**Subject: Arc-welding robot for our cell builders**

We supply welding equipment to machine builders, who fit it into their own cells. They now ask us for a six-axis arc-welding robot that bolts to the floor, complete with wire feeder and torch. We expect to need 300 a year. The control cabinet is ours.

Reach is 1610 mm from the waist axis to the wrist centre. The tool face must carry 6 kg, centred up to 80 mm ahead of it and 50 mm off its axis. Allow a further 150 N for the feeder and what builders add to it. Top speeds from waist to tool face are 170, 140, 205, 295, 295 and 425 degrees a second. The waist must turn through at least 300 degrees. The robot must return to a taught point within 0.1 mm.

Seams lie 500 to 700 mm above the floor and are mostly welded with the nozzle pointing down. The last 500 mm of arm before the wrist, hoses aside, must pass between clamps 170 mm apart at any roll. The feet must fit an 850 mm square, and everything together may weigh 320 kg.

It must accept:
- tools to ISO 9409-1-40-4-M6
- a 350 A air-cooled torch with a Euro connector, and 0.8 to 1.2 mm wire
- a welding lead to EN 60974-12, size 50-70
- our 220 V three-phase servo supply, through one power and one signal connector, both size 16B

The shops are full of spatter and grinding dust. Welding current must not reach the robot's bearings. After four weeks switched off, the robot must still know where it stands. If the control overruns, the waist, shoulder and elbow must be stopped mechanically.

## Design

## What loads the arm

The worst static case is the upper arm level, with the forearm tilted for the greatest moment. Estimated weights beyond the elbow are 137 N for the elbow, 83 N for the forearm, 20 N for the wrist, 59 N of payload and 150 N of feeder: 449 N in all.

- **Elbow:** moments of 105 N m along the forearm and 92 N m across it combine to 140 N m.
- **Shoulder:** 449 N × 0.63 m + 140 + 90 for the upper arm = 513 N m.
- **Wrist bend:** the load sits √(218² + 50²) = 224 mm from J5. 59 N × 0.224 m + 1.2 for the wrist = 14.4 N m.

## Layout: reach, seam height and clamps

The shoulder stands 210 mm ahead of the waist. The upper arm is 630 mm long, and the forearm runs 755 mm on a line 150 mm above the elbow axis. Reach is 210 + 630 + √(755² + 150²) = 1609.8 mm.

With the nozzle down, the wrist centre is 340 mm above it, so it works 840 to 1040 mm above the floor. A 310 mm stand puts the shoulder at 825 mm.

| Choice | Alternative | Why it loses |
|---|---|---|
| 310 mm stand | Base on the floor | At 700 mm seams it loses 102 mm of reach; the stand loses 17 mm |
| One-sided upper arm | Fork round the shoulder | The second cheek would have to clear the J2 servo's end, 128 mm from the middle |
| J1 servo beside a hollow reducer | Servo on the waist axis | It blocks the centre, so the harness must wrap round the outside |
| J5 servo in the forearm, with a belt | Servo on the J5 axis | 42 + 77 + 60 = 179 mm wide, over the 170 mm gap |
| Feeder over the elbow | Feeder on the turret | Frees J2 of up to about 150 N m, but the torch hose must cross two more joints |

The one-sided arm is twisted by its load. It is therefore a closed hollow section, about 138 × 62 mm at the waist, with 8 mm walls. Peak J2 torque would stress that section to only about 20 MPa, so stiffness governs.

## Six drives

A planetary gearbox with 3 arcminutes of play would lose 1.4 mm at full reach. J1 to J3 therefore have cycloidal reducers, and J4 to J6 have strain-wave units. Their output bearings carry the links. A ball bearing on a trunnion in the fork's other cheek steadies the wrist.

| Axis | Static need, N m | Motor × ratio, N m | Reducer rating, N m | Axis rated / peak, N m | Motor speed at top speed, rpm |
|---|---|---|---|---|---|
| J1 | none from gravity | 7.2 × 103 = 742 | 490 | 490 / 1225 | 2920 |
| J2 | 513 | 7.2 × 121 = 871 | 600 | 600 / 1500 | 2823 |
| J3 | 140 | 2.4 × 126 = 302 | 245 | 240 / 612 | 4305 |
| J4 | 14.4 | 0.64 × 75 = 48 | 39 | 33 / 98 | 3688 |
| J5 | 14.4 | 0.32 × 100 = 32 | 16 | 16 / 37 | 4917 |
| J6 | 2.9 | 0.32 × 80 = 26 | 5.4 | 5.4 / 16 | 5667 |

Axis ratings allow for 70 to 80% gearing efficiency. Rated power over rated torque gives about 2000 rpm for the J1 and J2 servos and 3000 rpm for the others. Every top speed lies above that, so the servos' maximum speeds must be confirmed.

At J1, a 24-tooth pinion drives a 76-tooth gear of module 2, which sets the servo 100 mm off the axis. A J4 belt, 24 to 36 teeth, likewise leaves that reducer's hollow shaft free for the wrist leads.

## When the control overruns

A 20 mm pin under the turret meets a pad on a lug of the base at about 168.5°, just past the ±168° range. Peak torque puts 10 kN on it, 18.5 mm below its root: 185,000 N mm / 785 mm³ = 236 MPa. At J2 and J3, steel segments meet buffers 2° past the range.

These stops are meant for a slow overrun. At J2, peak torque puts 1500 / 0.084 = 17.9 kN on 15 × 18 mm of buffer, or 66 MPa, which has to be tested. At full speed the stretched arm holds about ½ × 70 kg m² × (2.97 rad/s)² = 310 J, which would damage them. Before release, all three stops must therefore be enlarged to halt their axes from full speed under full load, with the drive still pushing, and be tested so. The waist must keep its 300° of travel. The model doesn't have these larger stops yet; it still shows the ones for a slow overrun.

## Pieces and how they are made

At 300 a year, sand-casting patterns suit the hollow links. The castings need 1.1 to 2° of draft, cores that can be supported, and 3 mm of stock on most machined faces. Iron gives stiffness near the base; aluminium saves weight beyond the elbow axis.

| Pieces | Material | Process |
|---|---|---|
| Base, turret, upper arm | Ductile iron | Sand cast, machined |
| Elbow, forearm, wrist, cast covers | Aluminium A356 | Sand cast, machined |
| Wrist nose; root plate, torch bracket and clamp | Aluminium 6061-T6 | Turned; milled |
| Tool flange | Stainless steel 303 | Turned, drilled |
| Cable tube, trunnion; J2 and J3 stops | Steel C45 | Turned; milled |
| Pinion, centre gear | 16MnCr5 | Turned, hobbed, case-hardened, bores ground |
| Buffers | TPU | Milled from sheet |
| Gaskets, motor collar | NBR | Cut from sheet |
| Insulating flange; cable sleeve | Phenolic laminate; acetal | Milled; turned |
| Stand | S235 plate and box tube | Laser-cut, sawn, welded |
| Motor plates, load ring, hand hole cover, feeder saddle | S235 | Laser-cut; saddle folded |
| Connector box and lids, hub covers, harness junction, feeder case, cover and door | DC01 | Laser-cut, folded where needed; box welded |
| Name plate; battery board | Aluminium 5052; FR4 | Laser-cut; etched and soldered |

Servos, reducers, belts, pulleys, bearings, seals, connectors, torch and wire drive are bought. Reducer bolt circles and ratios must be matched to the supplier's drawings before patterns are cut.

## Keeping welding current out

A 16 mm laminate flange separates torch bracket and tool flange, with insulating bushes round the four screws. The robot's locating dowel stops 9 mm short of the bracket's face. The wire drive stands on an insulating foot.

## Harness and position memory

Six leads are gripped inside the rear of the base and lie in a free turn under its deck. They then rise through a tube of 36 mm bore. The waist twists them by 168° over about 1.1 m. Two trunks continue in a 42 mm conduit beside the upper arm to plugs in the elbow. The torch hose runs outside the forearm.

Two lithium cells keep the encoders counting. Each feeds through its own Schottky diode on the battery board, so one holds while the other is changed. At 0.3 mA an encoder, four weeks take 6 × 0.3 mA × 672 h = 1.2 Ah; each cell must hold more.

## Assembly and service

1. Weld the stand. Join the J1 reducer and turret, then bolt them into the base.
2. Coil the harness under the base's deck, which can't be reached from below later. Set the base on the stand over two tapered pins. Add the J1 servo, the J2 drive and the upper arm.
3. Build the wrist into the forearm and the forearm into the elbow on a bench. Bolt the elbow to the upper arm.
4. Lead the harness on through the conduit and plug it in, grease the gears, close the covers, and mount feeder and torch.

The battery board sits on its own hatch, and its lead is long enough to lay the hatch aside. Notches at five axes and a pin hole at J5 restore the zeros.

## Check against the brief

| Target | Verdict |
|---|---|
| 300 a year | The chosen processes suit it; the capacity of foundry and suppliers is to be confirmed |
| Reach 1610 mm | Met to the nearest millimetre: 1609.8 mm |
| 6 kg payload and 150 N feeder load | Met for static drive torque; J5 uses 90% of its rating, J2 86%. Acceleration and the tilting moments on the output bearings to be tested |
| Axis speeds | To be tested; they need the servos' range above rated speed |
| Waist travel 300° | Met: 336° |
| Return within 0.1 mm | To be tested from one side; missed from both. Waist gear backlash alone gives 0.2 / 76 / 32.54 × 1610 = 0.13 mm on reversal, so points must be approached from one side. Finer gears wouldn't cure this, as 1 arcminute of play in the reducer would add 0.47 mm; the buyer is to say before release whether 0.1 mm from one side is enough |
| Seams at 500 to 700 mm | Met: at 700 mm, with the wrist 215 mm above the shoulder, 1593 mm of reach is left |
| 170 mm between clamps | Met: 127 mm across the covers, about 155 mm at the worst roll |
| Feet in an 850 mm square | Met: 770 mm |
| Bolted to the floor | One M16 anchor a foot; their pull in an emergency stop is still to be worked out |
| 320 kg | 289 kg estimated; to be weighed |
| Tool, torch, wire, current and cabinet interfaces | Met in type and size; the sharing of the power connector's 40 poles is to be settled with the cabinet |
| Current kept from bearings | Insulated; resistance to be tested |
| Spatter and dust | To be tested; the J1 and J2 servos and the rear cap of the J3 servo stand in the open and rely on their own seals |
| Position kept for four weeks | To be tested with the chosen cells |
| Mechanical stops | To be tested for a slow overrun, the J2 buffers above all; missed at full speed, after which pins and buffers must be renewed, so all three stops must be enlarged before release |

Two other points stay open. The outside torch hose can snag and needs room above the forearm; its path must be checked through all movements, and a guide added where it catches. The conduit's lower loop bends at only about 1.5 diameters. It clears the connector box by only 15 mm, so either the box must be moved and the loop widened, or conduit and leads rated for that bend chosen; its life needs a test.

design.py (build123d, millimetres) builds the pieces and their assembly, and ends with product, the parts list, where each made piece names the folder of its shop programs. Its other words: bodies: what moves as one, the first standing still; joins: how the copies of a body hold; joints: a tree, each at 0 in the pose drawn; after: joints that move first; holds_by: the pair that keeps a setting, or hand, or load; couples: gears, screws, belts and cables; cables: drawn only; order: each copy with the way it comes from, and how far; show: about six seconds of the product at work; stands: false if it is held, hung or bolted down; mounted: what a wall, door or bench holds; carries: the load of its use; yearly: how many are made in a year; spec: the ratings, loads, sizes and flows of such a product; drives: what moves each axis; tools: tool points with their payload. Part 1 of 5:

FILE: design.py
"""1610 six-axis arc-welding arm on its stand, with wire feeder and torch."""

import math
from bisect import bisect
from functools import cache
from itertools import accumulate
from types import SimpleNamespace as Sizes

from build123d import *


# ---- Axes. The robot faces -y; J2, J3 and J5 lie along x.
STAND_H = 310
SHOULDER_AHEAD, SHOULDER_H = 210, 515
ARM_L = 630
ELBOW_RISE, FOREARM_L = 150, 755
FLANGE_L = 138
LEAN, PITCH, BEND = 3, 12, 68  # upper arm forward of plumb, forearm above level, wrist bent down
RANGES = {"J1": (-168, 168), "J2": (-55, 145), "J3": (-80, 80), "J4": (-170, 170), "J5": (-118, 118), "J6": (-190, 190)}  # from upper arm plumb, forearm level and wrist straight

# ---- Castings
DRAFT, STOCK = 1.5, 3
TAPS = {3: 0.5, 4: 0.7, 5: 0.8, 6: 1, 8: 1.25, 10: 1.5, 12: 1.75, 16: 2, 36: 2}
CLEAR = {3: 3.4, 4: 4.5, 5: 5.5, 6: 6.6, 8: 9, 10: 11, 12: 13.5, 16: 17.5}
HEAD = {3: 5.5, 4: 7, 5: 8.5, 6: 10, 8: 13, 10: 16}
CLINCH = {4: (5.4, 7.9), 5: (6.4, 8.7)}  # self-clinching nuts: hole and body
PILOT_PLAY = 0.03  # off the diameter of each spigot
MARK = 5  # at an axis's zero, a key of this width drops into a notch on each side of the joint
PIN, SMALL_PIN = 4, 3  # dowels
STOP_PIN_PLAY, FLANGE_PIN_PLAY = 0.1, 0.06  # these dowels are pressed into one piece, and slip into the other with this much room
PIN_SLOT = Sizes(w=PIN + 0.02, run=2)  # of two dowels, the second meets a slot that points at the first

# ---- Reducers: z = 0 is the case's seat, z points to the output
# Their outlines are those of their size classes; bolt circles and ratios have to be matched to the supplier's drawings
RV1 = Sizes(od=222, flange=22, body=182, pilot=8, out=72, carrier=150, bore=48, case_pcd=200, case_n=8, case_m=10, out_pcd=118, out_n=9, out_m=10, ratio=32.54, discs=29, seal=96)
RV2 = Sizes(od=183, flange=18, body=152, pilot=24, out=46, carrier=128, bore=44, case_pcd=168, case_n=16, case_m=8, out_pcd=100, out_n=9, out_m=10, ratio=121, discs=0, seal=52)
RV3 = Sizes(od=133, flange=14, body=112, pilot=22, out=38, carrier=94, bore=36, case_pcd=123, case_n=16, case_m=5, out_pcd=70, out_n=9, out_m=8, ratio=126, discs=28, seal=44)
WAVE4 = Sizes(od=110, ring=25, body=85, length=45, bore=29, shaft=38, shaft_l=24, in_pcd=33.5, in_n=6, case_pcd=76, case_n=16, out_pcd=102, out_n=12, m=4, ratio=50)
WAVE5 = Sizes(od=78, flange=5, body=62, out=13.5, carrier=49, boss=14, shaft=8, seat=8, shaft_l=16, key=3, case_pcd=70, case_n=8, out_pcd=26, out_n=8, m=3, out_m=4, ratio=100)
WAVE6 = Sizes(od=55, length=19, out=25, carrier=31, bore=9, case_pcd=49, case_n=8, out_pcd=17.5, out_n=6, m=3, ratio=80, seal=38, pin=(0, 10.5))
CARRIER_SEAT = 4

# ---- Servos: z = 0 is the flange's face, z points along the shaft; sizes by the usual frames
# seat: the shaft's shoulder. outlets: of the power lead and of the encoder lead, each as its size, how far out and how far back; flying: the leads are the servo's own
SERVO130 = Sizes(frame=130, corner=165, flange=12, stator=76, brake=26, length=152, cap=92, pilot=110, pilot_h=6, shaft=22, seat=12, shaft_l=45, key=8, pcd=145, m=8, outlets=((25, 101, 89), (24, 94, 128)), flying=False)
SERVO80 = Sizes(frame=80, corner=102, flange=8, stator=76, brake=30, length=135, cap=74, pilot=70, pilot_h=3, shaft=19, seat=8, shaft_l=35, key=6, pcd=90, m=5, outlets=((10, 43, 68), (10, 43, 82)), flying=True)
SERVO60 = Sizes(frame=60, corner=80, flange=7, stator=62, brake=32, length=116, cap=54, pilot=50, pilot_h=3, shaft=11, seat=6, shaft_l=30, key=4, pcd=70, m=4, outlets=((14, 36, 53), (12, 36, 102)), flying=False)
SERVO60_FLAT = Sizes(frame=60, corner=80, flange=6, stator=36, brake=22, length=77, cap=54, pilot=50, pilot_h=3, shaft=8, seat=14, shaft_l=22, key=3, pcd=70, m=4, outlets=((14, 36, 28), (12, 36, 65)), flying=False)
SERVO40 = Sizes(frame=40, corner=53, flange=5, stator=46, brake=25, length=95, cap=30, pilot=30, pilot_h=3, shaft=8, seat=8, shaft_l=20, key=3, pcd=46, m=3, outlets=(), flying=True)
TAIL_X, TAIL_L, TAIL_D, TAIL_BEND = 6.5, 2, 3.5, 12  # the J6 servo's two leads leave its rear end through a cord grip, and trail behind it on its way in

# ---- Stand, about its own middle
STAND, STAND_Y, STAND_TOP = 600, 65, 19.05
LEG, LEG_WALL, LEG_AT = 101.6, 4.76, 242
RAIL_W, TOP_RAIL_H, RAIL_WALL, LOW_RAIL_Z = 50.8, 76.2, 3.175, 145
FOOT, FOOT_T, FOOT_AT, ANCHOR_AT = 210, 15.88, 280, 75
VENT = 6  # lets the air out while the tubes are welded

# ---- Base, from its mounting face
BASE_R, BASE_H, BASE_WALL, BASE_DRAFT = 152, 255, 12, 1.1
SOLE, SOLE_T, SOLE_Y, EAR_R = 340, 25, 10, 30
BOLTS = [(x, SOLE_Y + y) for x in (-155, 155) for y in (-155, 155)]
DOWEL, DOWEL_L, DOWEL_SHANK, DOWEL_NOSE, DOWELS = 12, 38, Sizes(d=8, length=16), 12, [(-152, -105), (152, -105)]  # their tapered noses find the holes as the arm is lowered
EYES = [(-118, -135), (118, -135), (-153, 118), (153, 118)]  # M12, for the eye bolts by which the folded arm is hoisted
BOLT_SEAT = 22
TRUNK_W, TRUNK_Y, TRUNK_H = 244, 225, 196
TURRET_Z = 258
DECK_TOP = TURRET_Z - RV1.out
DECK_UNDER = 168
DECK_STEP_Y = 80  # the trunk's higher roof begins here, behind the drains and the seats of the carrier screws
STOP1 = Sizes(r=125, pin=20, pin_l=60, deep=28, lug=14, pad=(16, 36, 8), floor=215)  # a tough pin under the turret meets a pad on either side of a lug of the base
STOP1_GRIP = 0.03  # the pin hangs by its press fit: its hole is reamed this much under size
DRAIN, DRAINS_PCD = 7, 172
OUTLET1 = Sizes(r=42, d=6, angle=10, z=177, m=12, pitch=1.5, plug_l=10)  # the old grease of J1 leaves under the reducer, through the deck
TUBE_D, TUBE_BORE, TUBE_FLANGE, TUBE_FLANGE_T, TUBE_PCD, TUBE_TOP = 42, 36, 80, 6, 64, 319
BUSH_GRIP = 0.09  # the bushes in its mouths are this much larger than its bore, and stay tight in the cold
HARNESS = {"J1 power": (10, 5, 8), "J1 encoder": (2, 12, 5), "J2 power": (10, -5, 8), "J2 encoder": (2, -12, 5), "power": (-8, 7, 12), "signal": (-8, -7, 9)}  # x, y and size in the cable tube
PORT_WAYS = {"J1 power": (4.6, -3.5), "J1 encoder": (5, 5.5), "J2 power": (-4.6, -3.5), "J2 encoder": (-5, 5.5), "power": (-5, 0), "signal": (7, 0)}  # their places in the glands
TRUNK_WINDOW, TRUNK_WINDOW_Z = (150, 90), 115
GRIP_Y, GRIP_L, GRIP_D = 138, 18, 44  # a web under the deck holds the harness by a grommet
# From there the harness lies in one free turn under the deck: places and headings of its middle. J1 twists it over 1.1 m, by 150 degrees a metre
COIL = [((0, GRIP_Y - GRIP_L / 2, TRUNK_WINDOW_Z), (0, -1, 0)), ((-48, 60, 106), (-1, -0.6, -0.15)), ((-100, -15, 86), (0, -1, -0.2)), ((-5, -100, 54), (1, 0, -0.2)), ((104, 5, 32), (0, 1, -0.05)),
        ((104, 52, 30), (0, 1, 0)), ((52, 104, 28), (-1, 0, 0)), ((0, 52, 28), (0, -1, 0)), ((0, 0, 80), (0, 0, 1))]
BOX_SCREWS = [(x, z) for x in (-90, 90) for z in (82, 152)]
BOX_W, BOX_D, BOX_Z0, BOX_Z1, BOX_T, SEAM_GAP = 260, 78, 50, 272, 1.9, 0.1
NAME_PLATE, NAME_PLATE_AT = (90, 48, 0.91), (150, 163)
# The two lids on the box's back: their middles' height, outlines, openings and screws
SOCKET_LID = Sizes(z=121, size=(236, 130), opening=(204, 98), screws=[(x, z) for x in (-110, 0, 110) for z in (-57, 57)])
HATCH = Sizes(z=228, size=(160, 76), opening=(126, 60), screws=[(x, z) for x in (-72, 72) for z in (-22, 22)])
SOCKETS_Z, SOCKET_CUT, SOCKET_SCREWS = (-28, 28), (82, 35), [(x, z) for x in (-51.5, 51.5) for z in (-16, 16)]  # size 16B bulkhead housings
SOCKET_TAIL, EARTH_AT, BASE_EARTH = 22, (-85, -28), (-90, 117)
BOARD, BOARD_LIFT = (120, 56, 1.6), 8  # on the hatch, so that the cells are changed outside the box
BOARD_HOLES, BOARD_PLUG = [(x, z) for x in (-55, 55) for z in (-23, 23)], (0, -19)
CELLS, CELL_PEG, CELL_PEGS = [(-22, 17.5), (-22, -2)], 2.64, [(2.75, 5.995), (49.23, -5.995)]  # Keystone 2460 holders, from their plus pins

# ---- Turret, in the base's frame. Rows of the neck: z, rear, front (ahead of J1), left, right, fullness, parting
NECK = [(TURRET_Z - 6, -146, 146, -146, 146, 2, 0), (285, -146, 146, -146, 146, 2, 0), (322, -132, 150, -130, 130, 2.1, 0), (362, -84, 166, -100, 100, 2.4, 0),
        (404, -26, 196, -67, 68, 2.8, 0), (450, 30, 228, -58, 42, 3, 0), (500, 88, 250, -52, 32, 3, 0), (545, 132, 260, -46, 26, 3, 0)]
NECK_WALL, NECK_BACK = 10, 28
SHOULDER_R, SHOULDER_END_R, SHOULDER_X, SHOULDER_ROOM = 102, 96, 42, 170
REDUCER_X = -70  # the seat of the J2 and J3 reducers
MOTOR2_X, MOTOR3_X = -24, -30
MOTOR1_Z = 322
GEAR_M, PINION_Z, CENTRE_Z, GEAR_BACKLASH = 2, 24, 76, 0.1
MOTOR1_Y = GEAR_M * (PINION_Z + CENTRE_Z) / 2
GEAR_Z, GEAR_W, GEAR_ROOM, GEAR_ROOF = 272, 20, 174, 297
SUN_D, SUN_BORE, SUN_FLANGE, SUN_PCD = 60, 45, 88, 76
SUN_BEARING, TUBE_SEAL = (55, 72, 9), (TUBE_D, 55, 7)
SEAL_Z = 308
PORT_Y, PORT_Z, PORT_X, PORT_R, PORT_M = -15, 368, 112, 29, 36
HAND = Sizes(y=-23, z=372, d=72, od=96, pcd=84, t=3.04)  # a hand hole on the far side, over the cable tube; its cover holds the gland of the J1 and J2 leads
GREASE1 = [(-73, 42), (73, 42)]  # inlet and vent
PINION_ROOM = 57
GREASE_M, GREASE_PITCH, PLUG_L = 10, 1, 8
OUTLET_D, OUTLET2, OUTLET3 = 6, (-37, 100), (-40, -77)  # the old grease of J2 and J3 leaves here: x, and z from the axis

# ---- Upper arm, from J2 along z
HUB2_R, HUB3_R, ARM_SWEEP = 103, 80, 2300
ARM_OUT, ARM_MID, ARM_IN, ARM_FACE = -138, -104, -76, -72
ARM_WALL, ARM_EDGE, ARM_IN_EDGE = 8, 24, 16
ARM_RECESS, SKIRT_GAP = 11, 2.5
HUB_COVER_T, HUB_COVER_RIM = 1.9, 11  # over the carrier screws, and held by four of their own
CLIPS, CLIP_SPAN = (105, 490), 68
CLIP_T, CLIP_BAR = 1.5, 6  # a bar under each saddle holds the conduit clear of the hub cover
# A steel segment, pinned through a reducer's case, runs in a track of the hub, and meets a buffer 2 degrees past each end of the range
STOP2, STOP3 = Sizes(joint="J2", w=15, track=19.05, at=45, pin=8, pin_l=35, deep=17), Sizes(joint="J3", w=10, track=12.7, at=270, pin=5, pin_l=28, deep=13)
STOP_SPAN, STOP_T, STOP_SCREWS, STOP_OVER, STOP_LUG = 78, 20, 3, 2, 26

# ---- Elbow, from J3
ELBOW_R, ELBOW_W, ELBOW_WALL, ELBOW_EDGE, ELBOW_END = 79, 132, 7, 22, 80
ELBOW_FRONT, ELBOW_BACK, ELBOW_TOP, ELBOW_CHIN, ELBOW_BELLY, ELBOW_THROAT = -98, 82, 216, 84, 48, 46
CAP_L, CAP_WALL, CAP_SEAT = 56, 4, 37  # the screws bear below the rounded edge
CAP_SCREWS = [(x, z) for x in (-56, 56) for z in (82, 184)]
ELBOW_PORT = (22, ELBOW_RISE)
MOTOR3_ROOM, COLLAR_T, COLLAR_GRIP = 108, 4, 1.5  # a rubber collar closes the room round the J3 servo
CAP_GLAND_Z, CAP_BOSS, OPENING_TOP = 162, 8, 194
# Under the cap, a plate holds a six-pole plug pair of 4.2 mm pitch for each lead that goes on: power in the lower row, encoders in the upper
JUNCTION = Sizes(w=96, low=150, high=207, t=1.52, plug=14, front=12, rear=21, rows=(CAP_GLAND_Z, 182), columns={"J6": 19, "feeder": 0, "J5": -19, "J3": -38})
JUNCTION_SCREWS, ELBOW_EARTH = [(-22, 201), (22, 201)], (36, 200)
LEAD_D, FEEDER_LEAD_D = 5, 7
ROOT_Y, ROOT_T, ROOT_PILOT = -100, 11, 3  # where the forearm begins, with a plate that holds the J4 pilot
ROOT_PINS = [(47, 49), (-47, -49)]
WALL4_Y, PLATE4_Y, LOAD_RING_T = -49, -12, 2.28
PLATE_T = 4.76
BELT_PITCH, BELT_W, BELT_T, PITCH_LINE = 5, 9, 1.7, 0.57  # HTD 5M
TEETH4, CENTRES4, TEETH5, CENTRES5 = (24, 36), 56.7, (18, 18), 167.5  # belts 265-5M and 425-5M
PULLEY_L, PULLEY_RIM, PULLEY_RECESS, PULLEY4_HUB, GROOVE_W, GROOVE_DEEP = 11.5, 1, 3, 16, 3.2, 2.1
PULLEY_WASHER, PINION_WASHER = (3.2, 14, 1), (6.6, 28, 2)
BELT4_Y = PLATE4_Y + PLATE_T - SERVO60.seat - PULLEY4_HUB - PULLEY_L / 2
PLATE4_SCREWS = [(x, z) for x in (-42, 42) for z in (0, 22)]  # from the motor's axis
FEEDER_SCREWS = [(x, y) for x in (-22, 22) for y in (-36, 50)]
PAD_Z = ELBOW_TOP + 2

# ---- Forearm, on the J4 axis
FOREARM_W, ROOT_R, TIP_R, FOREARM_EDGE, FOREARM_WALL = 120, 63, 47, 16, 6
COVER_Y, CHEEK_X, SLOT_X, SLOT_L = -500, 42, 31, 110
GASKET_T, GASKET_GAP = 1, 0.85
NEAR_COVER_X, FAR_COVER_X, COVER_WALL, COVER_SEAT = 60, 67, 4, 8  # over a stock servo and pulleys
COVER_SCREWS = [(y, side * z) for y, z in ((-514, 39), (-604, 39), (-694, 36)) for side in (-1, 1)]  # the front pair stands in with the taper
MOTOR5_X, MOTOR5_Y = 36, -FOREARM_L + CENTRES5
BELT5_X, PULLEY_GAP, PULLEY_ROOM = MOTOR5_X + SERVO60_FLAT.seat + PULLEY_L / 2, 2, 42  # the cover is milled to this gap over each pulley
PLATE5_SCREWS = [(y, z) for y in (-42, 42) for z in (-22, 22)]  # from the motor's axis
SLEEVE_D, SLEEVE_BORE, SLEEVE_HEAD = 26, 22, 44
FAR_WALL_X, LEAD_CLAMP_Y, LEAD_CLAMP_SCREW = 28, -519, 22
CLAMP_WAYS = {"J5": ((8, 0), (-26, 0)), "J6": ((-24, 11), (-24, -11))}  # x and z of the power lead and of the encoder lead
WRIST_PLUG = Sizes(y=-653, z=11, size=(28, 10, 10), ear=10)  # the J6 leads part under the cable cover
ZERO5 = Sizes(pcd=70, angle=240)  # at the zero of J5, a pin goes through the near cheek into the wrist

# ---- Wrist, from its centre
WRIST_R, WRIST_X, WRIST_WALL, BARREL_R, WRIST_FRONT = 46, 28.5, 5.5, 40, -78
WRIST_BEARING, WRIST_SCREW_GRIP = (25, 37, 7), 3.5
TRUNNION_D, TRUNNION_FLANGE, TRUNNION_T, TRUNNION_PCD, TRUNNION_BORE = 40, 60, 4, 50, 18
NOSE_D, NOSE_RIM, NOSE_L, NOSE_SPIGOT, NOSE_FLOOR = 62, 8, 26, 5, 4
NOSE_SCREWS = [(x * 17.5, z * 30.3) for x in (-1, 1) for z in (-1, 1)]
NOSE_PIN = (0, 35.5)
FLANGE_D, FLANGE_PCD, FLANGE_RECESS, FLANGE_RECESS_L, FLANGE_PIN = 50, 40, 25, 10, 6  # ISO 9409-1-40-4-M6
FLANGE_SPIGOT_L = 6  # with an O-ring, it shuts the J6 reducer
FLANGE_PIN_DEEP = 5  # half of the dowel that clocks the flange on the J6 reducer

# ---- Welding gear
INSULATOR_T, INSULATOR_PIN_L, BUSH = 16, 7, Sizes(d=8, od=13, lip=2)  # a laminate flange and bushes round its screws keep welding current out of the arm
INSULATOR_PIN_PLAY = 0.02  # its dowels slip in, and can't wedge the laminate apart
BRACKET_T, BRACKET_W, BRACKET_TOP, BRACKET_Y = 12, 55, 103, -FLANGE_L - INSULATOR_T
BRACKET_NECK, BRACKET_SCREWS, SPIGOT_L = 44, (-7.5, 7.5), 5
BRACKET_PINS, BRACKET_PIN_L, BRACKET_PIN_DEEP = (-16.5, 16.5), 20, 8  # two dowels in each joint of the bracket
TORCH_Z, TORCH_D, CLAMP_Y, CLAMP_L, CLAMP_D = 136, 40, -264, 16, 54
PINCH_X, SLIT, TORCH_KEY_R, TORCH_COLLAR = 33, 2, 21, 48  # a collar and a key put the torch back in its place
MOUNT_Y, NUT_Y, NECK_RUN, NECK_LEAD = -222, -360, 18, 22
NECK_Y, NECK_R, NECK_BEND, NECK_D, NOZZLE_D, NOZZLE_L = -396, 70, 45, 16, 18, 72
FEEDER_W, FEEDER_FRONT, FEEDER_BACK, FEEDER_Z, FEEDER_H, FEEDER_RAKE, FEEDER_T = 144, -142, 215, 266, 200, 13, 1.9
SOCKET_Z, SOCKET_D = 360, 33  # Euro torch socket
PLUG_Y = -128
FEEDER_LIP, FEEDER_COVER_SCREWS = 24, {-1: [(-108, FEEDER_Z + 17), (198, FEEDER_Z + 17), (198, FEEDER_Z + FEEDER_H - 17)], 1: [(y, FEEDER_Z + FEEDER_H - 17) for y in (-72, 198)]}  # by side
WALL_LIP, WALL_GAP, WALL_SCREWS = 22, 0.2, {"back": [(198, 300), (198, 420)], "front": [(-117, 300), (-89, 420)]}  # both end walls are screwed to the far side
DOOR = Sizes(y=150, z=FEEDER_Z + 96, w=228, h=144, t=1.52, lap=6, opens=150)  # over the rolls on the far side, from its hinge
HINGE = Sizes(length=110, leaf=24, t=1.5, r=3, screw_x=17, screw_z=(-40, 40))
LATCH = Sizes(x=199, travel=7, screws=[(199, -14), (199, 14)])
WINDOW_D, WINDOW_AT, BUTTON_AT, SENSOR_AT = 48, (26, 166), (33, 22), (53, 42)  # on the front wall, from its lower edge
FEEDER_PORTS = {"wire": (0, SOCKET_Z, 10), "gas": (40, 410, 10), "current": (-36, 316, 30), "control": (40, 316, 16)}  # x, z, thread
CURRENT_FLAT = 14  # keeps the EN 60974-12 socket, size 50-70, from turning with its plug
SADDLE_W, SADDLE_T, SADDLE_Y = 70, 3.42, (-84, 84)
DRIVE_SCREWS, DRIVE_FOOT = [(x, y) for x in (-56, 56) for y in (-48, 62)], 6
CONDUIT_D, HOSE_D, ELBOW_FITTING, ELBOW_BEND = 42, 33, (52, 58), 34
CORD, CORD_GROOVE = 2.5, (3.4, 2)  # O-rings, and their grooves' width and depth
PILOT_CORD, PILOT_GROOVE = 1.5, (2.2, 1.15)  # likewise round the pilots of the servos that stand in grease
FINE_CORD, FINE_GROOVE = 1, (1.4, 0.75)  # and under the J6 reducer

# ---- Where each link stands
BASE = Pos(0, 0, STAND_H)
SHOULDER = BASE * Pos(0, -SHOULDER_AHEAD, SHOULDER_H)
ARM = SHOULDER * Rot(LEAN, 0, 0)
ELBOW = ARM * Pos(0, 0, ARM_L) * Rot(-LEAN - PITCH, 0, 0)
FOREARM = ELBOW * Pos(0, 0, ELBOW_RISE)
WRIST = FOREARM * Pos(0, -FOREARM_L, 0) * Rot(BEND, 0, 0)


# ================================================================ Features
CUTS = []  # each machined feature and bend, in order: the programs are written from this list
WAYS = {"+X": ((0, 1, 0), (1, 0, 0)), "-X": ((0, -1, 0), (-1, 0, 0)), "+Y": ((-1, 0, 0), (0, 1, 0)), "-Y": ((1, 0, 0), (0, -1, 0)), "+Z": ((1, 0, 0), (0, 0, 1)), "-Z": ((1, 0, 0), (0, 0, -1))}
MIDDLE = [(0, 0)]


def facing(way, x=0, y=0, z=0):
    """The plane through a point that looks this way."""
    return Plane((x, y, z), *WAYS[way])


def ring(pcd, n, start=0):
    return [(pcd / 2 * math.cos(a), pcd / 2 * math.sin(a)) for a in (math.radians(start + 360 * k / n) for k in range(n))]


def round_body(points):
    """A solid of revolution about z through (radius, z) corners."""
    return Solid.revolve(Face(Wire.make_polygon([(r, 0, z) for r, z in points])), 360, Axis.Z)


def rod(d, z0, z1):
    return Solid.make_cylinder(d / 2, z1 - z0, Plane((0, 0, z0)))


def remove(tool, plane=Plane.XY, points=MIDDLE):
    add([tool.moved(plane.location * Pos(*p)) for p in points], mode=Mode.SUBTRACT)


def upward(face):
    return face if face.normal_at().Z > 0 else -face


def plate(w, h, r, at=(0, 0)):
    with BuildSketch() as outline:
        with Locations(at):
            RectangleRounded(w, h, r)
    return outline.face()


def faced(name, plane, w, h, at=(0, 0), above=8):
    """A flat face, open all round."""
    CUTS.append(Sizes(kind="face", name=name, plane=plane, w=w, h=h, at=at, above=above))
    remove(Solid.make_box(w, h, above, Plane((-w / 2, -h / 2, 0))), plane, [at])


def pocket(name, plane, w, h, depth=0, at=(0, 0), r=10, above=8):
    CUTS.append(Sizes(kind="pocket", name=name, plane=plane, w=w, h=h, r=r, depth=depth, at=at, above=above))
    remove(Solid.extrude(plate(w, h, r).moved(Pos(0, 0, -depth)), (0, 0, depth + above)), plane, [at])


def bore(name, plane, d, depth=0, points=MIDDLE, fit=False, lead=0, above=8):
    """A round seat, recess or spot face; lead is the chamfer at its mouth."""
    CUTS.append(Sizes(kind="bore", name=name, plane=plane, d=d, depth=depth, points=points, fit=fit, lead=lead, above=above))
    mouth = [(d / 2, -lead), (d / 2 + lead, 0), (0, 0)] if lead else [(d / 2, above), (0, above)]
    remove(round_body([(0, -depth), (d / 2, -depth), *mouth]), plane, points)


def spot_faced(name, plane, d, points):
    """Seats beside a tall wall, for a long flat-ended drill."""
    CUTS.append(Sizes(kind="spot_face", name=name, plane=plane, d=d, points=points))
    remove(rod(d, 0, 8), plane, points)


def lead_in(name, plane, d, lead):
    """A chamfer at the mouth of a bore that was made from its other end."""
    CUTS.append(Sizes(kind="lead", name=name, plane=plane, d=d, lead=lead))
    remove(round_body([(0, -lead), (d / 2, -lead), (d / 2 + lead, 0), (0, 0)]), plane)


def back_face(name, plane, d, w):
    """The far side of a wall, faced through its bore."""
    CUTS.append(Sizes(kind="back_face", name=name, plane=plane, d=d, w=w))
    remove(rod(d, -w, 0), plane)


def arc_slot(r, w, middle, span):
    """A round-ended outline along an arc about the origin."""
    with BuildSketch() as outline:
        with BuildLine():
            path = CenterArc((0, 0), r, middle - span / 2, span)
        SlotArc(path, w)
    return upward(outline.face())


def track(name, plane, r, w, middle, span, depth):
    """A slot along an arc, as wide as its cutter."""
    CUTS.append(Sizes(kind="track", name=name, plane=plane, r=r, w=w, ends=(middle - span / 2, middle + span / 2), depth=depth))
    remove(Solid.extrude(arc_slot(r, w, middle, span), (0, 0, -depth)), plane)


def notch(name, plane, start, end, angle, depth=MARK, w=MARK):
    """A round-ended slot along a radius, for a key or a dowel."""
    CUTS.append(Sizes(kind="notch", name=name, plane=plane, ends=[ring(2 * r, 1, angle)[0] for r in (start, end)], w=w, depth=depth))
    with BuildSketch(Plane.XY.offset(-depth)) as slot:
        with PolarLocations((start + end) / 2, 1, angle):
            SlotCenterToCenter(abs(end - start), w)
    remove(Solid.extrude(slot.sketch.face(), (0, 0, depth + 1)), plane)


def hole_and_slot(name, plane, t, points):
    """Takes two dowels through a plate: a reamed hole for the first, and a slot in line with it for the second."""
    first, second = (Vector(p) for p in points)
    span = second - first
    drilled(f"{name} hole", plane, PIN, t + 1, points[:1], ream=True)
    notch(f"{name} slot", plane.shift_origin(plane.from_local_coords(first)), span.length - PIN_SLOT.run / 2, span.length + PIN_SLOT.run / 2, math.degrees(math.atan2(span.Y, span.X)), t + 0.5, PIN_SLOT.w)


def end_faced(name, plane, h, depth, stock=8):
    """The end of a long piece at the plane's x = 0, trued with the rim of a side cutter while the piece lies flat."""
    CUTS.append(Sizes(kind="end_face", name=name, plane=plane, h=h, depth=depth))
    remove(block(0, stock, -h / 2, h / 2, -depth, 1), plane)


def groove(d, z, wide, top):
    """For an O-ring, about z, in a turned face of the diameter top."""
    CUTS.append(Sizes(kind="groove", d=d, z=z - wide / 2, w=wide, top=top))
    remove(rod(top + 2, -wide / 2, wide / 2) - rod(d, -wide, wide), Plane.XY.offset(z))


def drilled(name, plane, d, depth, points=MIDDLE, ream=False, blind=False, above=0.5):
    CUTS.append(Sizes(kind="ream" if ream else "drill", name=name, plane=plane, d=d, depth=depth, points=points, blind=blind, above=above))
    foot = [(0, -depth - 1 - 0.18 * d), (d / 2 - 0.1, -depth - 1), (d / 2 - 0.1, -depth)] if blind and ream else [(0, -depth - 0.3 * d * blind)]
    remove(round_body([*foot, (d / 2, -depth), (d / 2, above), (0, above)]), plane, points)


def tapped(name, plane, m, depth, points=MIDDLE, through=False, pitch=None, above=0.5):
    """Threads plain at the major diameter; a blind hole's drill goes two pitches deeper."""
    pitch = pitch or TAPS[m]
    core, deep = round(m - pitch + 0.01, 1), depth + 2 * pitch
    CUTS.append(Sizes(kind="tap", name=name, plane=plane, m=m, pitch=pitch, d=core, depth=depth, drill_depth=deep, points=points, through=through, above=above))
    foot = [(0, -depth)] if through else [(0, -deep - 0.18 * core), (core / 2, -deep), (core / 2, -depth)]
    remove(round_body([*foot, (m / 2, -depth), (m / 2, above), (0, above)]), plane, points)


def profile(name, plane, outline, depth):
    """What the mill leaves standing inside an outline, down from the plane."""
    CUTS.append(Sizes(kind="profile", name=name, plane=plane, outline=outline, depth=depth))
    extrude(plane * outline, depth, dir=-plane.z_dir)


def turned(outside, inside):
    """A lathe profile: outside and inside, each as (diameter, z) with z rising."""
    CUTS.append(Sizes(kind="turn", outside=outside, inside=inside))
    add(round_body([(d / 2, z) for d, z in outside + inside[::-1]]))


def wall(plane, outline, t):
    """The flat of a sheet piece; the metal lies on the plane."""
    CUTS.append(Sizes(kind="wall", plane=plane, t=t))
    extrude(plane * outline, t, dir=plane.z_dir)


def fold(name, plane, a, b, angle, length, t):
    """Bends a flange from the edge a to b, with the metal on its left, at an inner radius of one thickness. Gives the flange's plane: x along the bend, the flange toward -y."""
    along = Vector(*b) - Vector(*a)
    edge = Plane(plane.from_local_coords(Vector(*a)), plane.x_dir * along.X + plane.y_dir * along.Y, plane.z_dir)
    hinge = 2 * t if angle > 0 else -t
    flange = Plane(edge.location * Pos(0, 0, hinge) * Rot(-angle, 0, 0) * Pos(0, 0, -hinge))
    CUTS.append(Sizes(kind="fold", name=name, plane=plane, a=a, b=b, angle=angle, r=t, flange=flange))
    end = Face(Wire.make_polygon([(0, 0, 0), (along.length, 0, 0), (along.length, 0, t), (0, 0, t)]))
    add(Solid.revolve(end, abs(angle), Axis((0, 0, hinge), (-math.copysign(1, angle), 0, 0))).moved(edge.location))
    add(Solid.make_box(along.length, length, t, Plane((0, -length, 0))).moved(flange.location))
    return flange


def pierce(plane, d, t, points):
    """Holes that the laser cuts."""
    remove(rod(d, -0.5, t + 0.5), plane, points)


def half(outline, height, edge=0, keep=None, draft=DRAFT):
    """One side of a casting: its outline on the parting, drawn out with draft, the far edge rounded (those edges that keep picks)."""
    way = outline.normal_at() * math.copysign(1, height)
    parting = Plane(outline.center(), z_dir=way)
    solid = Solid.extrude(outline, way * abs(height))
    solid = solid.draft([f for f in solid.faces() if abs(f.normal_at().dot(way)) < 0.5], parting, draft)
    rim = solid.faces().sort_by(Axis(parting.origin, way))[-1].edges()
    return solid.fillet(edge, [e for e in rim if not keep or keep(e.center())]) if edge else solid


def inside_corners(solid, where=lambda p: True):
    """The hollow edges of a casting, of those whose middle the test picks."""
    def hollow(edge):
        ways = [f.normal_at(edge @ 0.5) for f in solid.faces() if edge in f.edges()]
        across = ways[0] - ways[-1]
        return across.length > 0.15 and solid.is_inside(edge @ 0.5 + across.normalized() * 0.3)
    return [e for e in solid.edges() if where(e @ 0.5) and hollow(e)]


def both(outline, left, right, edge=0, keep=None, draft=DRAFT):
    """Both sides of a casting that parts square to x."""
    return half(outline, -left, edge, keep, draft).fuse(half(outline, right, edge, keep, draft))


def side_view(face, x=0):
    """An outline drawn in (y, z), stood up at x."""
    return upward(face).moved(facing("+X", x).location)


def barrel(points, y=0, z=0, edges=()):
    """A solid of revolution along x through (radius, x) corners; edges: (corner, radius) to round."""
    section = Face(Wire.make_polygon([(r, 0, x) for r, x in points]))
    for k, radius in edges:
        section = section.fillet_2d(radius, [section.vertices().sort_by_distance((points[k][0], 0, points[k][1]))[0]])
    return Solid.revolve(section, 360, Axis.Z).moved(facing("+X", 0, y, z).location)


def section(x, y0, y1, z0, z1, n, mid, slope):
    """The outline across X at x: y0 to y1 wide at height mid, z0 to z1 high. n: 2 an ellipse, 3 full. Both halves lean in from mid by slope, the draft."""
    y, wide, edges = (y0 + y1) / 2, (y1 - y0) / 2, []
    for high in (z1 - mid, z0 - mid):
        lean = slope * abs(high)
        turns = [k * math.pi / 400 for k in range(401)]
        rise = [abs(math.sin(t)) ** (2 / n) if 0 < k < 400 else 0 for k, t in enumerate(turns)]
        fine = [Vector(x, y + (wide - lean * r) * math.copysign(abs(math.cos(t)) ** (2 / n), math.cos(t)), mid + high * r) for t, r in zip(turns, rise)]
        run = [0, *accumulate((b - a).length for a, b in zip(fine, fine[1:]))]
        spots = [(bisect(run, s := run[-1] * k / 12) - 1, s) for k in range(1, 12)]
        points = [fine[0], *(fine[i] + (fine[i + 1] - fine[i]) * ((s - run[i]) / (run[i + 1] - run[i])) for i, s in spots), fine[-1]]
        ways = [Vector(0, -lean, way * high).normalized() * (run[-1] / 12) for way in (1, -1)]
        edges.append(Edge.make_spline(points, ways, parameters=list(range(13)), scale=False))
    return Wire(edges)


def even(rows, count=14):
    """Rows at even steps, on curves that pass through the given ones and never overshoot them."""
    steps = [b[0] - a[0] for a, b in zip(rows, rows[1:])]
    rates = [[(v - u) / h for u, v in zip(a, b)] for a, b, h in zip(rows, rows[1:], steps)]
    slopes = [rates[0], *([2 * p * q / (p + q) if p * q > 0 else 0 for p, q in zip(a, b)] for a, b in zip(rates, rates[1:])), rates[-1]]
    out = []
    for i in range(count):
        s, k = i * sum(steps) / (count - 1), 0
        while k < len(steps) - 1 and s > steps[k]:
            s, k = s - steps[k], k + 1
        t, h = s / steps[k], steps[k]
        out.append([(1 + 2 * t) * (1 - t) ** 2 * a + t * (1 - t) ** 2 * h * p + t * t * (3 - 2 * t) * b + t * t * (t - 1) * h * q for a, b, p, q in zip(rows[k], rows[k + 1], slopes[k], slopes[k + 1])])
    return out


def body(rows, at, thick=0):
    """A smooth solid along X of at, through rows (x, y0, y1, z0, z1, n, mid); with thick, the room inside a wall."""
    if thick:
        slope = lambda k, i: (rows[min(k + 1, len(rows) - 1)][i] - rows[max(k - 1, 0)][i]) / (rows[min(k + 1, len(rows) - 1)][0] - rows[max(k - 1, 0)][0])
        rows = [(r[0], *(r[i] + thick * math.hypot(1, slope(k, i)) * (1 if i % 2 else -1) for i in range(1, 5)), *r[5:]) for k, r in enumerate(rows)]
    return Solid.make_loft([at * section(*r, math.tan(math.radians(DRAFT))) for r in even(rows)])


def block(x0, x1, y0, y1, z0, z1):
    return Solid.make_box(x1 - x0, y1 - y0, z1 - z0, Plane((x0, y0, z0)))


def rounded(corners):
    """An outline through (u, v) or (u, v, radius) corners."""
    face = Face(Wire.make_polygon([c[:2] for c in corners]))
    for c in corners:
        if len(c) > 2:
            face = face.fillet_2d(c[2], [face.vertices().sort_by_distance(c[:2])[0]])
    return upward(face)


# ================================================================ Base
@cache
def base_skin():
    with BuildSketch() as sole:
        with Locations((0, SOLE_Y)):
            Rectangle(SOLE, SOLE)
        with Locations(BOLTS):
            Circle(EAR_R)
        fillet(sole.vertices().filter_by(lambda v: abs(max(abs(v.X), abs(v.Y - SOLE_Y)) - SOLE / 2) < 0.01), 20)
    low = Pos(0, 0, -STOCK)
    with BuildPart() as skin:
        add(half(sole.face().moved(low), SOLE_T + STOCK, 4, draft=2))
        add(half(Face(Wire.make_circle(BASE_R)).moved(low), BASE_H + 2 * STOCK, draft=BASE_DRAFT))
        add(half(plate(TRUNK_W + 8, TRUNK_Y + 6, 14, (0, TRUNK_Y / 2 + 3)).moved(low), TRUNK_H + STOCK, 6, draft=BASE_DRAFT))
        fillet(inside_corners(skin.solid(), lambda p: p.Z > SOLE_T - 0.5), 5)
        well = BASE_R - BASE_WALL - 2
        remove(round_body([(0, DECK_TOP + CARRIER_SEAT + 2), (well - 8, DECK_TOP + CARRIER_SEAT + 2), (well - 2, DECK_TOP + CARRIER_SEAT + 8), (well, BASE_H + 5), (0, BASE_H + 5)]))
        add(half(plate(STOP1.lug + 2 * STOCK, 32, 3, (0, STOP1.r + 4)).moved(Pos(0, 0, DECK_TOP)), BASE_H + STOCK - DECK_TOP, draft=1.1))  # lug of the J1 stop
    return skin.solid()


@cache
def base_room():
    low = Pos(0, 0, -STOCK)
    with BuildPart() as room:
        add(half(Face(Wire.make_circle(BASE_R - BASE_WALL)).moved(low), DECK_UNDER, 12, draft=BASE_DRAFT))
        add(half(plate(TRUNK_W - 2 * BASE_WALL + 8, TRUNK_Y - 16, 14, (0, TRUNK_Y / 2 - 8)).moved(low), DECK_UNDER + 8, 12, draft=BASE_DRAFT) & block(-200, 200, DECK_STEP_Y, 300, -10, 300))
        add(half(plate(GRIP_D + 22, GRIP_L + 2, 6, (0, GRIP_Y)).moved(Pos(0, 0, DECK_UNDER + 8)), TRUNK_WINDOW_Z - GRIP_D / 2 - 10 - DECK_UNDER - 8, 4, draft=BASE_DRAFT), mode=Mode.SUBTRACT)
    return room.solid()


def drain_face():
    """Where the waist's grease outlet comes through the wall."""
    wall_r = BASE_R - (OUTLET1.z + STOCK) * math.tan(math.radians(BASE_DRAFT))
    return Plane(Rot(0, 0, OUTLET1.angle) * facing("+X", round(wall_r - 0.3, 1), 0, OUTLET1.z).location)


def make_base():
    with BuildPart() as base:
        add(base_skin())
        add(base_room(), mode=Mode.SUBTRACT)
        under = facing("-Z")
        faced("mounting face", under, SOLE + 40, SOLE / 2 + TRUNK_Y + 30, (0, (SOLE / 2 - TRUNK_Y) / 2))
        drilled("bolt holes", under, CLEAR[16], SOLE_T + 1, [(x, -y) for x, y in BOLTS])
        drilled("locating dowel", under, DOWEL, SOLE_T + 1, [(x, -y) for x, y in DOWELS[:1]], ream=True)
        drilled("clocking dowel", under, DOWEL + 0.2, SOLE_T + 1, [(x, -y) for x, y in DOWELS[1:]])
        tapped("eye bolt threads", under, 12, SOLE_T + 1, [(x, -y) for x, y in EYES], through=True)
        deck = facing("-Z", z=DECK_UNDER)
        bore("underside of the deck", deck, RV1.out_pcd + 24)
        bore("cable tube seat", deck, TUBE_D + 4, DECK_TOP - DECK_UNDER + 8, fit=True, lead=0.5)
        tapped("cable tube screws", deck, 5, 10, ring(TUBE_PCD, 4, 45))
        rim = facing("+Z", z=BASE_H)
        faced("rim", rim, 2 * BASE_R + 6, 2 * BASE_R + 6)
        notch("J1 zero mark", rim, BASE_R - 9, BASE_R, 0)
        for side in (-1, 1):
            pocket("buffer seat", rim, 16, 32, BASE_H - STOP1.floor, (side * (STOP1.lug / 2 + 8), STOP1.r - 3), 7)
        floor = facing("+Z", z=DECK_TOP + CARRIER_SEAT)
        bore("deck", floor, RV1.body + 10)
        bore("carrier seat", floor, RV1.carrier, CARRIER_SEAT, fit=True, lead=0.5)
        drilled("carrier screws", facing("+Z", z=DECK_TOP), CLEAR[RV1.out_m], DECK_TOP - DECK_UNDER + 1, [(x, -y) for x, y in ring(RV1.out_pcd, RV1.out_n, 90)])
        drilled("drains", floor, DRAIN, floor.origin.Z - DECK_UNDER + 5, ring(DRAINS_PCD, 6))
        drilled("grease outlet", facing("+Z", z=DECK_TOP), OUTLET1.d, DECK_TOP - OUTLET1.z, ring(2 * OUTLET1.r, 1, OUTLET1.angle))
        drilled("grease passage", drain_face(), OUTLET1.m - OUTLET1.pitch, round(BASE_R - 4 - OUTLET1.r), blind=True, above=2)
        tapped("drain thread", drain_face(), OUTLET1.m, OUTLET1.plug_l + 3, pitch=OUTLET1.pitch, above=2)
        spot_faced("bolt seats", facing("+Z", z=BOLT_SEAT), 34, BOLTS)
        spot_faced("eye bolt seats", facing("+Z", z=BOLT_SEAT), 32, EYES)
        back = facing("+Y", y=TRUNK_Y)
        pocket("connector box seat", back, TRUNK_W + 32, TRUNK_H - 32, at=(0, TRUNK_H / 2 + 28))
        pocket("harness window", back, *TRUNK_WINDOW, 26, (0, TRUNK_WINDOW_Z), 16)
        bore("grommet seat", facing("+Y", 0, GRIP_Y + GRIP_L / 2 + 2, TRUNK_WINDOW_Z), GRIP_D, GRIP_L + 4, above=1)
        tapped("connector box and earth screws", back, 6, 26, [*BOX_SCREWS, BASE_EARTH], through=True)
    return base.part


# ================================================================ Turret
UPRIGHT = Plane((0, 0, 0), (0, 0, 1), (1, 0, 0))
J2_AT = (-SHOULDER_AHEAD, SHOULDER_H)


def wedge(y0, z0, y1, z1):
    """What is cut from a casting beyond y0 and above z0; both faces fall away from the parting."""
    return both(side_view(rounded([(y0, z0, 6), (y1, z0), (y1, z1), (y0, z1)])), 160, 160, draft=-DRAFT)


@cache
def turret_skin():
    with BuildPart() as skin:
        add(body(NECK, UPRIGHT))
        add(wedge(NECK_BACK, MOTOR1_Z + 6, 220, 520), mode=Mode.SUBTRACT)
        add(both(side_view(rounded([(-170, TURRET_Z - 40), (170, TURRET_Z - 40), (170, TURRET_Z - 6), (-170, TURRET_Z - 6)])), 160, 160, draft=-1.1), mode=Mode.SUBTRACT)
        pad = SERVO130.frame / 2 + 5
        add(both(side_view(rounded([(60, TURRET_Z + 4), (MOTOR1_Y + pad, TURRET_Z + 4, 14), (MOTOR1_Y + pad, MOTOR1_Z + 5, 11), (60, MOTOR1_Z + 5)])), pad, pad, 6))
        x0, x1 = REDUCER_X - STOCK, SHOULDER_X
        add(barrel([(0, x0), (SHOULDER_R - 2, x0), (SHOULDER_R, 0), (SHOULDER_END_R + 1, 10), (SHOULDER_END_R, x1), (0, x1)], *J2_AT, [(4, 6)]))
        add(barrel([(0, -PORT_X - STOCK), (PORT_R - 2, -PORT_X - STOCK), (PORT_R + 2, 0), (0, 0)], PORT_Y, PORT_Z))
        add(barrel([(0, 0), (HAND.od / 2 + 2.5, 0), (HAND.od / 2, PORT_X + STOCK), (0, PORT_X + STOCK)], HAND.y, HAND.z))
    return skin.solid()


@cache
def turret_room():
    """Gear chamber, harness room and the way between them."""
    with BuildPart() as room:
        add(body(NECK, UPRIGHT, NECK_WALL) & block(-200, 200, -300, NECK_BACK - NECK_WALL - 3, TUBE_TOP + 1, 470))
        add(barrel([(0, -100), (SHOULDER_R - 3, -100), (SHOULDER_R - 3, 100), (0, 100)], *J2_AT), mode=Mode.SUBTRACT)
        add(round_body([(0, TURRET_Z - 10), (GEAR_ROOM / 2, TURRET_Z - 10), (GEAR_ROOM / 2, GEAR_ROOF - 4), (GEAR_ROOM / 2 - 3, GEAR_ROOF - 1), (21, GEAR_ROOF - 1), (21, TUBE_TOP + 4), (0, TUBE_TOP + 4)]))
        add(barrel([(0, -PORT_X - 5), (14, -PORT_X - 5), (14, 0), (0, 0)], PORT_Y, PORT_Z))
        add(barrel([(0, PORT_X - 14), (HAND.od / 2 + 9, PORT_X - 14), (HAND.od / 2 + 9, 140), (0, 140)], HAND.y, HAND.z), mode=Mode.SUBTRACT)
        add(barrel([(0, 0), (HAND.d / 2, 0), (HAND.d / 2, PORT_X + 5), (0, PORT_X + 5)], HAND.y, HAND.z))
    return room.solid()


@cache
def shoulder_rooms():
    """For the reducer and for the servo; the wall between them is cast whole, and fed through its middle."""
    x0, x1, seat, floor = REDUCER_X - 5, SHOULDER_X + 2, REDUCER_X + RV2.pilot - STOCK, MOTOR2_X + STOCK
    reducer, motor = RV2.body / 2 - STOCK, SHOULDER_ROOM / 2
    return barrel([(0, x0), (reducer, x0), (reducer, seat), (0, seat)], *J2_AT), barrel([(0, floor), (motor, floor), (motor + 1.5, x1), (0, x1)], *J2_AT)


def pilot_seal(plane, servo):
    """The step for the O-ring round a servo's pilot."""
    wide, deep = PILOT_GROOVE
    bore("O-ring seat", plane, servo.pilot + 2 * wide, deep, above=1)
    lead_in("motor pilot", plane.offset(-deep), servo.pilot, 0.3)


def grease_outlet(plane, length):
    """From a plug in the outside to the room between a servo and its reducer."""
    tapped("grease outlet", plane, GREASE_M, PLUG_L + 2, pitch=GREASE_PITCH, above=3)
    drilled("grease passage", plane, OUTLET_D, length + 1)


def stop_pins(rv, middle):
    """Between the screws of a stop."""
    return [ring(rv.case_pcd, 1, middle + side * 180 / rv.case_n)[0] for side in (-1, 1)]


def drive_seat(rv, servo, y, z, motor_x, stop):
    """Seats of a reducer and its servo on either side of one wall."""
    seat, motor = facing("-X", REDUCER_X, y, z), facing("+X", motor_x, y, z)
    bore("reducer pilot", seat, rv.body, rv.pilot + 1, fit=True, lead=1)
    bore("motor pilot", seat, servo.pilot, motor_x - REDUCER_X + 5, fit=True)
    tapped("reducer screws", seat, rv.case_m, 2 * rv.case_m + 3, ring(rv.case_pcd, rv.case_n))
    notch(f"{stop.joint} zero mark", seat, rv.od / 2 + 3.5, rv.od / 2 + 14, 180)
    bore("motor seat", motor, servo.corner + 3, above=5)
    pilot_seal(motor, servo)
    tapped("motor screws", motor, servo.m, 1.75 * servo.m + 1, ring(servo.pcd, 4, 45))


def make_turret():
    with BuildPart() as turret:
        add(turret_skin())
        add([turret_room(), *shoulder_rooms()], mode=Mode.SUBTRACT)
        under = facing("-Z", z=TURRET_Z)
        faced("reducer face", under, 300, 300, above=10)
        bore("reducer pilot", under, RV1.body, RV1.pilot + 1, fit=True, lead=1)
        roof = facing("-Z", z=GEAR_ROOF + 1)
        bore("gear chamber roof", roof, SUN_BEARING[1] + 16, above=3)
        bore("sun bearing seat", roof, SUN_BEARING[1], SUN_BEARING[2] - 1, fit=True, lead=0.5)
        bore("inner ring relief", roof, SUN_BEARING[1] - 6, SUN_BEARING[2])
        bore("seal seat", roof, TUBE_SEAL[1], SEAL_Z + TUBE_SEAL[2] - GEAR_ROOF - 1, fit=True)
        lead_in("seal seat", roof.offset(-SUN_BEARING[2]), TUBE_SEAL[1], 0.5)
        bore("cable tube passage", roof, TUBE_D + 6, TUBE_TOP - GEAR_ROOF + 2)
        tapped("reducer screws", under, RV1.case_m, 22, ring(RV1.case_pcd, RV1.case_n, 22.5))
        drilled("stop pin", under, STOP1.pin - STOP1_GRIP, STOP1.deep, [(0, STOP1.r)], ream=True, blind=True)
        notch("J1 zero mark", under, BASE_R - 11, BASE_R - 2, 0)
        pad = facing("+Z", 0, MOTOR1_Y, MOTOR1_Z)
        pocket("motor pad", pad, 290, 160, at=(0, NECK_BACK + 83 - MOTOR1_Y), above=10)
        bore("motor pilot", pad, SERVO130.pilot, SERVO130.pilot_h + 1, fit=True)
        pilot_seal(pad, SERVO130)
        bore("pinion room", pad, GEAR_M * (PINION_Z + 2) + 6, PINION_ROOM)
        tapped("motor screws", pad, SERVO130.m, 15, ring(SERVO130.pcd, 4, 45))
        tapped("grease plugs", facing("+Z", z=MOTOR1_Z), GREASE_M, MOTOR1_Z - GEAR_ROOF + 6, GREASE1, through=True, pitch=GREASE_PITCH)
        bore("reducer face", facing("-X", REDUCER_X, *J2_AT), 2 * SHOULDER_R + 2, above=5)
        drive_seat(RV2, SERVO130, *J2_AT, MOTOR2_X, STOP2)
        grease_outlet(facing("+Z", OUTLET2[0], -SHOULDER_AHEAD, SHOULDER_H + OUTLET2[1]), OUTLET2[1] - SERVO130.pilot / 2)
        port, hand_hole = facing("-X", -PORT_X, PORT_Y, PORT_Z), facing("+X", PORT_X, HAND.y, HAND.z)
        bore("gland seat", port, 2 * PORT_R, above=10)
        tapped("gland thread", port, PORT_M, 42, through=True)
        bore("cover seat", hand_hole, HAND.od + 4, above=24)
        tapped("cover screws", hand_hole, 4, 10, ring(HAND.pcd, 4, 45))
    return turret.part


def make_hand_hole_cover():
    with BuildPart() as cover:
        wall(Plane.XY, Face(Wire.make_circle(HAND.od / 2)), HAND.t)
        pierce(Plane.XY, PORT_M + 0.3, HAND.t, MIDDLE)
        pierce(Plane.XY, CLEAR[4], HAND.t, ring(HAND.pcd, 4, 45))
    return cover.part


def make_j1_buffer():
    with BuildPart() as pad:
        profile("outline", facing("+Z", z=STOP1.pad[2]), plate(*STOP1.pad[:2], 1), STOP1.pad[2])
    return pad.part


# ================================================================ Upper arm
def waisted(inset=0):
    """The upper arm's outline: two hubs, joined by hollow arcs that run into them."""
    r0, r1, sweep = HUB2_R - inset, HUB3_R - inset, ARM_SWEEP + inset
    v = ((r0 + sweep) ** 2 - (r1 + sweep) ** 2 + ARM_L ** 2) / (2 * ARM_L)
    u = math.sqrt((r0 + sweep) ** 2 - v * v)
    a, b = Vector(u, v) * (r0 / (r0 + sweep)), Vector(0, ARM_L) + Vector(u, v - ARM_L) * (r1 / (r1 + sweep))
    with BuildSketch() as outline:
        with BuildLine():
            ThreePointArc(a, (u - sweep, v), b)
            ThreePointArc(b, (0, ARM_L + r1), (-b.X, b.Y))
            ThreePointArc((-b.X, b.Y), (sweep - u, v), (-a.X, a.Y))
            ThreePointArc((-a.X, a.Y), (0, -r0), a)
        make_face()
    return side_view(outline.face(), ARM_MID)


HUBS = ((RV2, HUB2_R, 0, STOP2, 1), (RV3, HUB3_R, ARM_L, STOP3, -1))


def hub_recess(rv):
    return rv.out_pcd + HEAD[rv.out_m] + 4


def lug_x(rv):
    """The top of the lug between the track's ends, which passes over the heads of the case screws."""
    return REDUCER_X - rv.flange - rv.case_m - 2


def buffer_span(stop):
    """The angle that is left for both buffers and the lug between them."""
    low, high = RANGES[stop.joint]
    return 360 - STOP_SPAN - high + low - 2 * STOP_OVER


def off_the_lug(rv, w):
    """The angle from the lug's middle to that of a round end of this width which touches the lug."""
    return math.degrees((STOP_LUG + w) / rv.case_pcd)

def hub_cover_screws(rv):
    return ring(hub_recess(rv) + HUB_COVER_RIM, 4, 45)


@cache
def arm_skin():
    with BuildPart() as skin:
        add(half(waisted(), ARM_OUT - ARM_MID, ARM_EDGE))
        add(half(waisted(), ARM_IN - ARM_MID, ARM_IN_EDGE))
        for rv, r, z, *_ in HUBS:
            add(barrel([(0, ARM_MID), (r - 2.5, ARM_MID), (r - 3.5, ARM_FACE + STOCK), (0, ARM_FACE + STOCK)], 0, z))
        fillet(inside_corners(skin.solid()), 3)
    return skin.solid()


@cache
def arm_room():
    with BuildPart() as room:
        add(half(waisted(ARM_WALL), ARM_OUT - ARM_MID + ARM_WALL, ARM_EDGE - ARM_WALL))
        add(half(waisted(ARM_WALL), ARM_IN - ARM_MID - ARM_WALL, ARM_IN_EDGE - ARM_WALL))
        add(block(-200, 0, -150, 150, HUB2_R + 2, ARM_L - HUB3_R - 2), mode=Mode.INTERSECT)
        for rv, r, z, stop, way in HUBS:
            floor, skirt, case = REDUCER_X - rv.out + CARRIER_SEAT + STOCK, rv.od / 2 + SKIRT_GAP - STOCK, rv.body / 2 + 2 - STOCK
            lug = side_view(arc_slot(case + 12, 24, -90 * way, buffer_span(stop) - 32).moved(Pos(0, z)), floor - 1)
            add(barrel([(0, floor), (skirt, floor), (skirt, ARM_FACE + 5), (0, ARM_FACE + 5)], 0, z) - Solid.extrude(lug, (lug_x(rv) + STOCK - floor + 1, 0, 0)))
            add(Solid.extrude(side_view(plate(64, 50, 8, (0, z + way * r)), floor + 1), (ARM_IN - ARM_WALL - 1 - floor - 1, 0, 0)))
    return room.solid()


def make_upper_arm():
    with BuildPart() as arm:
        add(arm_skin())
        add(arm_room(), mode=Mode.SUBTRACT)
        for rv, r, z, stop, way in HUBS:
            rim, floor, outside = facing("+X", ARM_FACE, 0, z), facing("+X", REDUCER_X - rv.out + CARRIER_SEAT, 0, z), facing("-X", ARM_OUT, 0, z)
            faced("hub rim", rim, 2 * r, 2 * r, above=5)
            lug = facing("+X", lug_x(rv), 0, z)
            bore("skirt", rim, rv.od + 2 * SKIRT_GAP, ARM_FACE - lug_x(rv), lead=0.5)
            bore("case room", lug, rv.body + 4, lug_x(rv) - floor.origin.X)
            track("stop track", lug, rv.case_pcd / 2, stop.track, 90 * way, 360 - 2 * off_the_lug(rv, stop.track), STOP_T)
            notch(f"{stop.joint} zero mark", rim, rv.od / 2, r + 3, 0)
            bore("carrier seat", floor, rv.carrier, CARRIER_SEAT, fit=True, lead=0.5)
            bore("screw recess", outside, hub_recess(rv), ARM_RECESS, lead=0.5)
            tapped("cover screws", outside, 4, 8, hub_cover_screws(rv))
            recess, thick = outside.offset(-ARM_RECESS), REDUCER_X - rv.out - ARM_OUT - ARM_RECESS
            drilled("carrier screws", recess, CLEAR[rv.out_m], thick + 1, ring(rv.out_pcd, rv.out_n, 90))
            tapped("grease inlet", recess, GREASE_M, thick + 1, through=True, pitch=GREASE_PITCH)
        tapped("conduit clips", facing("-X", ARM_OUT), 5, ARM_WALL + 1, [(u * CLIP_SPAN / 2, z) for z in CLIPS for u in (-1, 1)], through=True)
    return arm.part


def stop_holes(rv):
    return ring(rv.case_pcd, rv.case_n, 90 - 360 / rv.case_n)[:STOP_SCREWS]


def sector(r, w, start, end):
    """A square-ended outline along an arc about the origin."""
    with BuildSketch() as outline:
        with BuildLine():
            inner, outer = (CenterArc((0, 0), r + side * w / 2, start, end - start) for side in (-1, 1))
            Line(inner @ 0, outer @ 0)
            Line(inner @ 1, outer @ 1)
        make_face()
    return upward(outline.face())


def stop_segment(rv, stop):
    """Its solid noses stand as high as the heads of its screws."""
    r, high = rv.case_pcd / 2, STOP_T + rv.case_m
    with BuildPart() as segment:
        top, seat = facing("+Z", z=high), facing("+Z", z=STOP_T)
        profile("outline", top, sector(r, stop.w, 90 - STOP_SPAN / 2, 90 + STOP_SPAN / 2), high)
        track("screw seat", top, r, stop.track, 90, (STOP_SCREWS - 1) * 360 / rv.case_n, rv.case_m)
        drilled("screw holes", seat, CLEAR[rv.case_m], STOP_T + 1, stop_holes(rv))
        drilled("dowel holes", seat, stop.pin + STOP_PIN_PLAY, STOP_T + 1, stop_pins(rv, 90), ream=True)
    return segment.part


def make_j2_stop():
    return stop_segment(RV2, STOP2)


def make_j3_stop():
    return stop_segment(RV3, STOP3)


def track_buffer(rv, stop):
    """Narrower than its track, so that it can bulge; its round end lies on the lug."""
    r, start = rv.case_pcd / 2, off_the_lug(rv, stop.w)
    with BuildSketch() as outline:
        add(sector(r, stop.w, start, buffer_span(stop) / 2))
        with PolarLocations(r, 1, start):
            Circle(stop.w / 2)
    with BuildPart() as buffer:
        profile("outline", facing("+Z", z=STOP_T), outline.face(), STOP_T)
    return buffer.part


def make_j2_buffer():
    return track_buffer(RV2, STOP2)
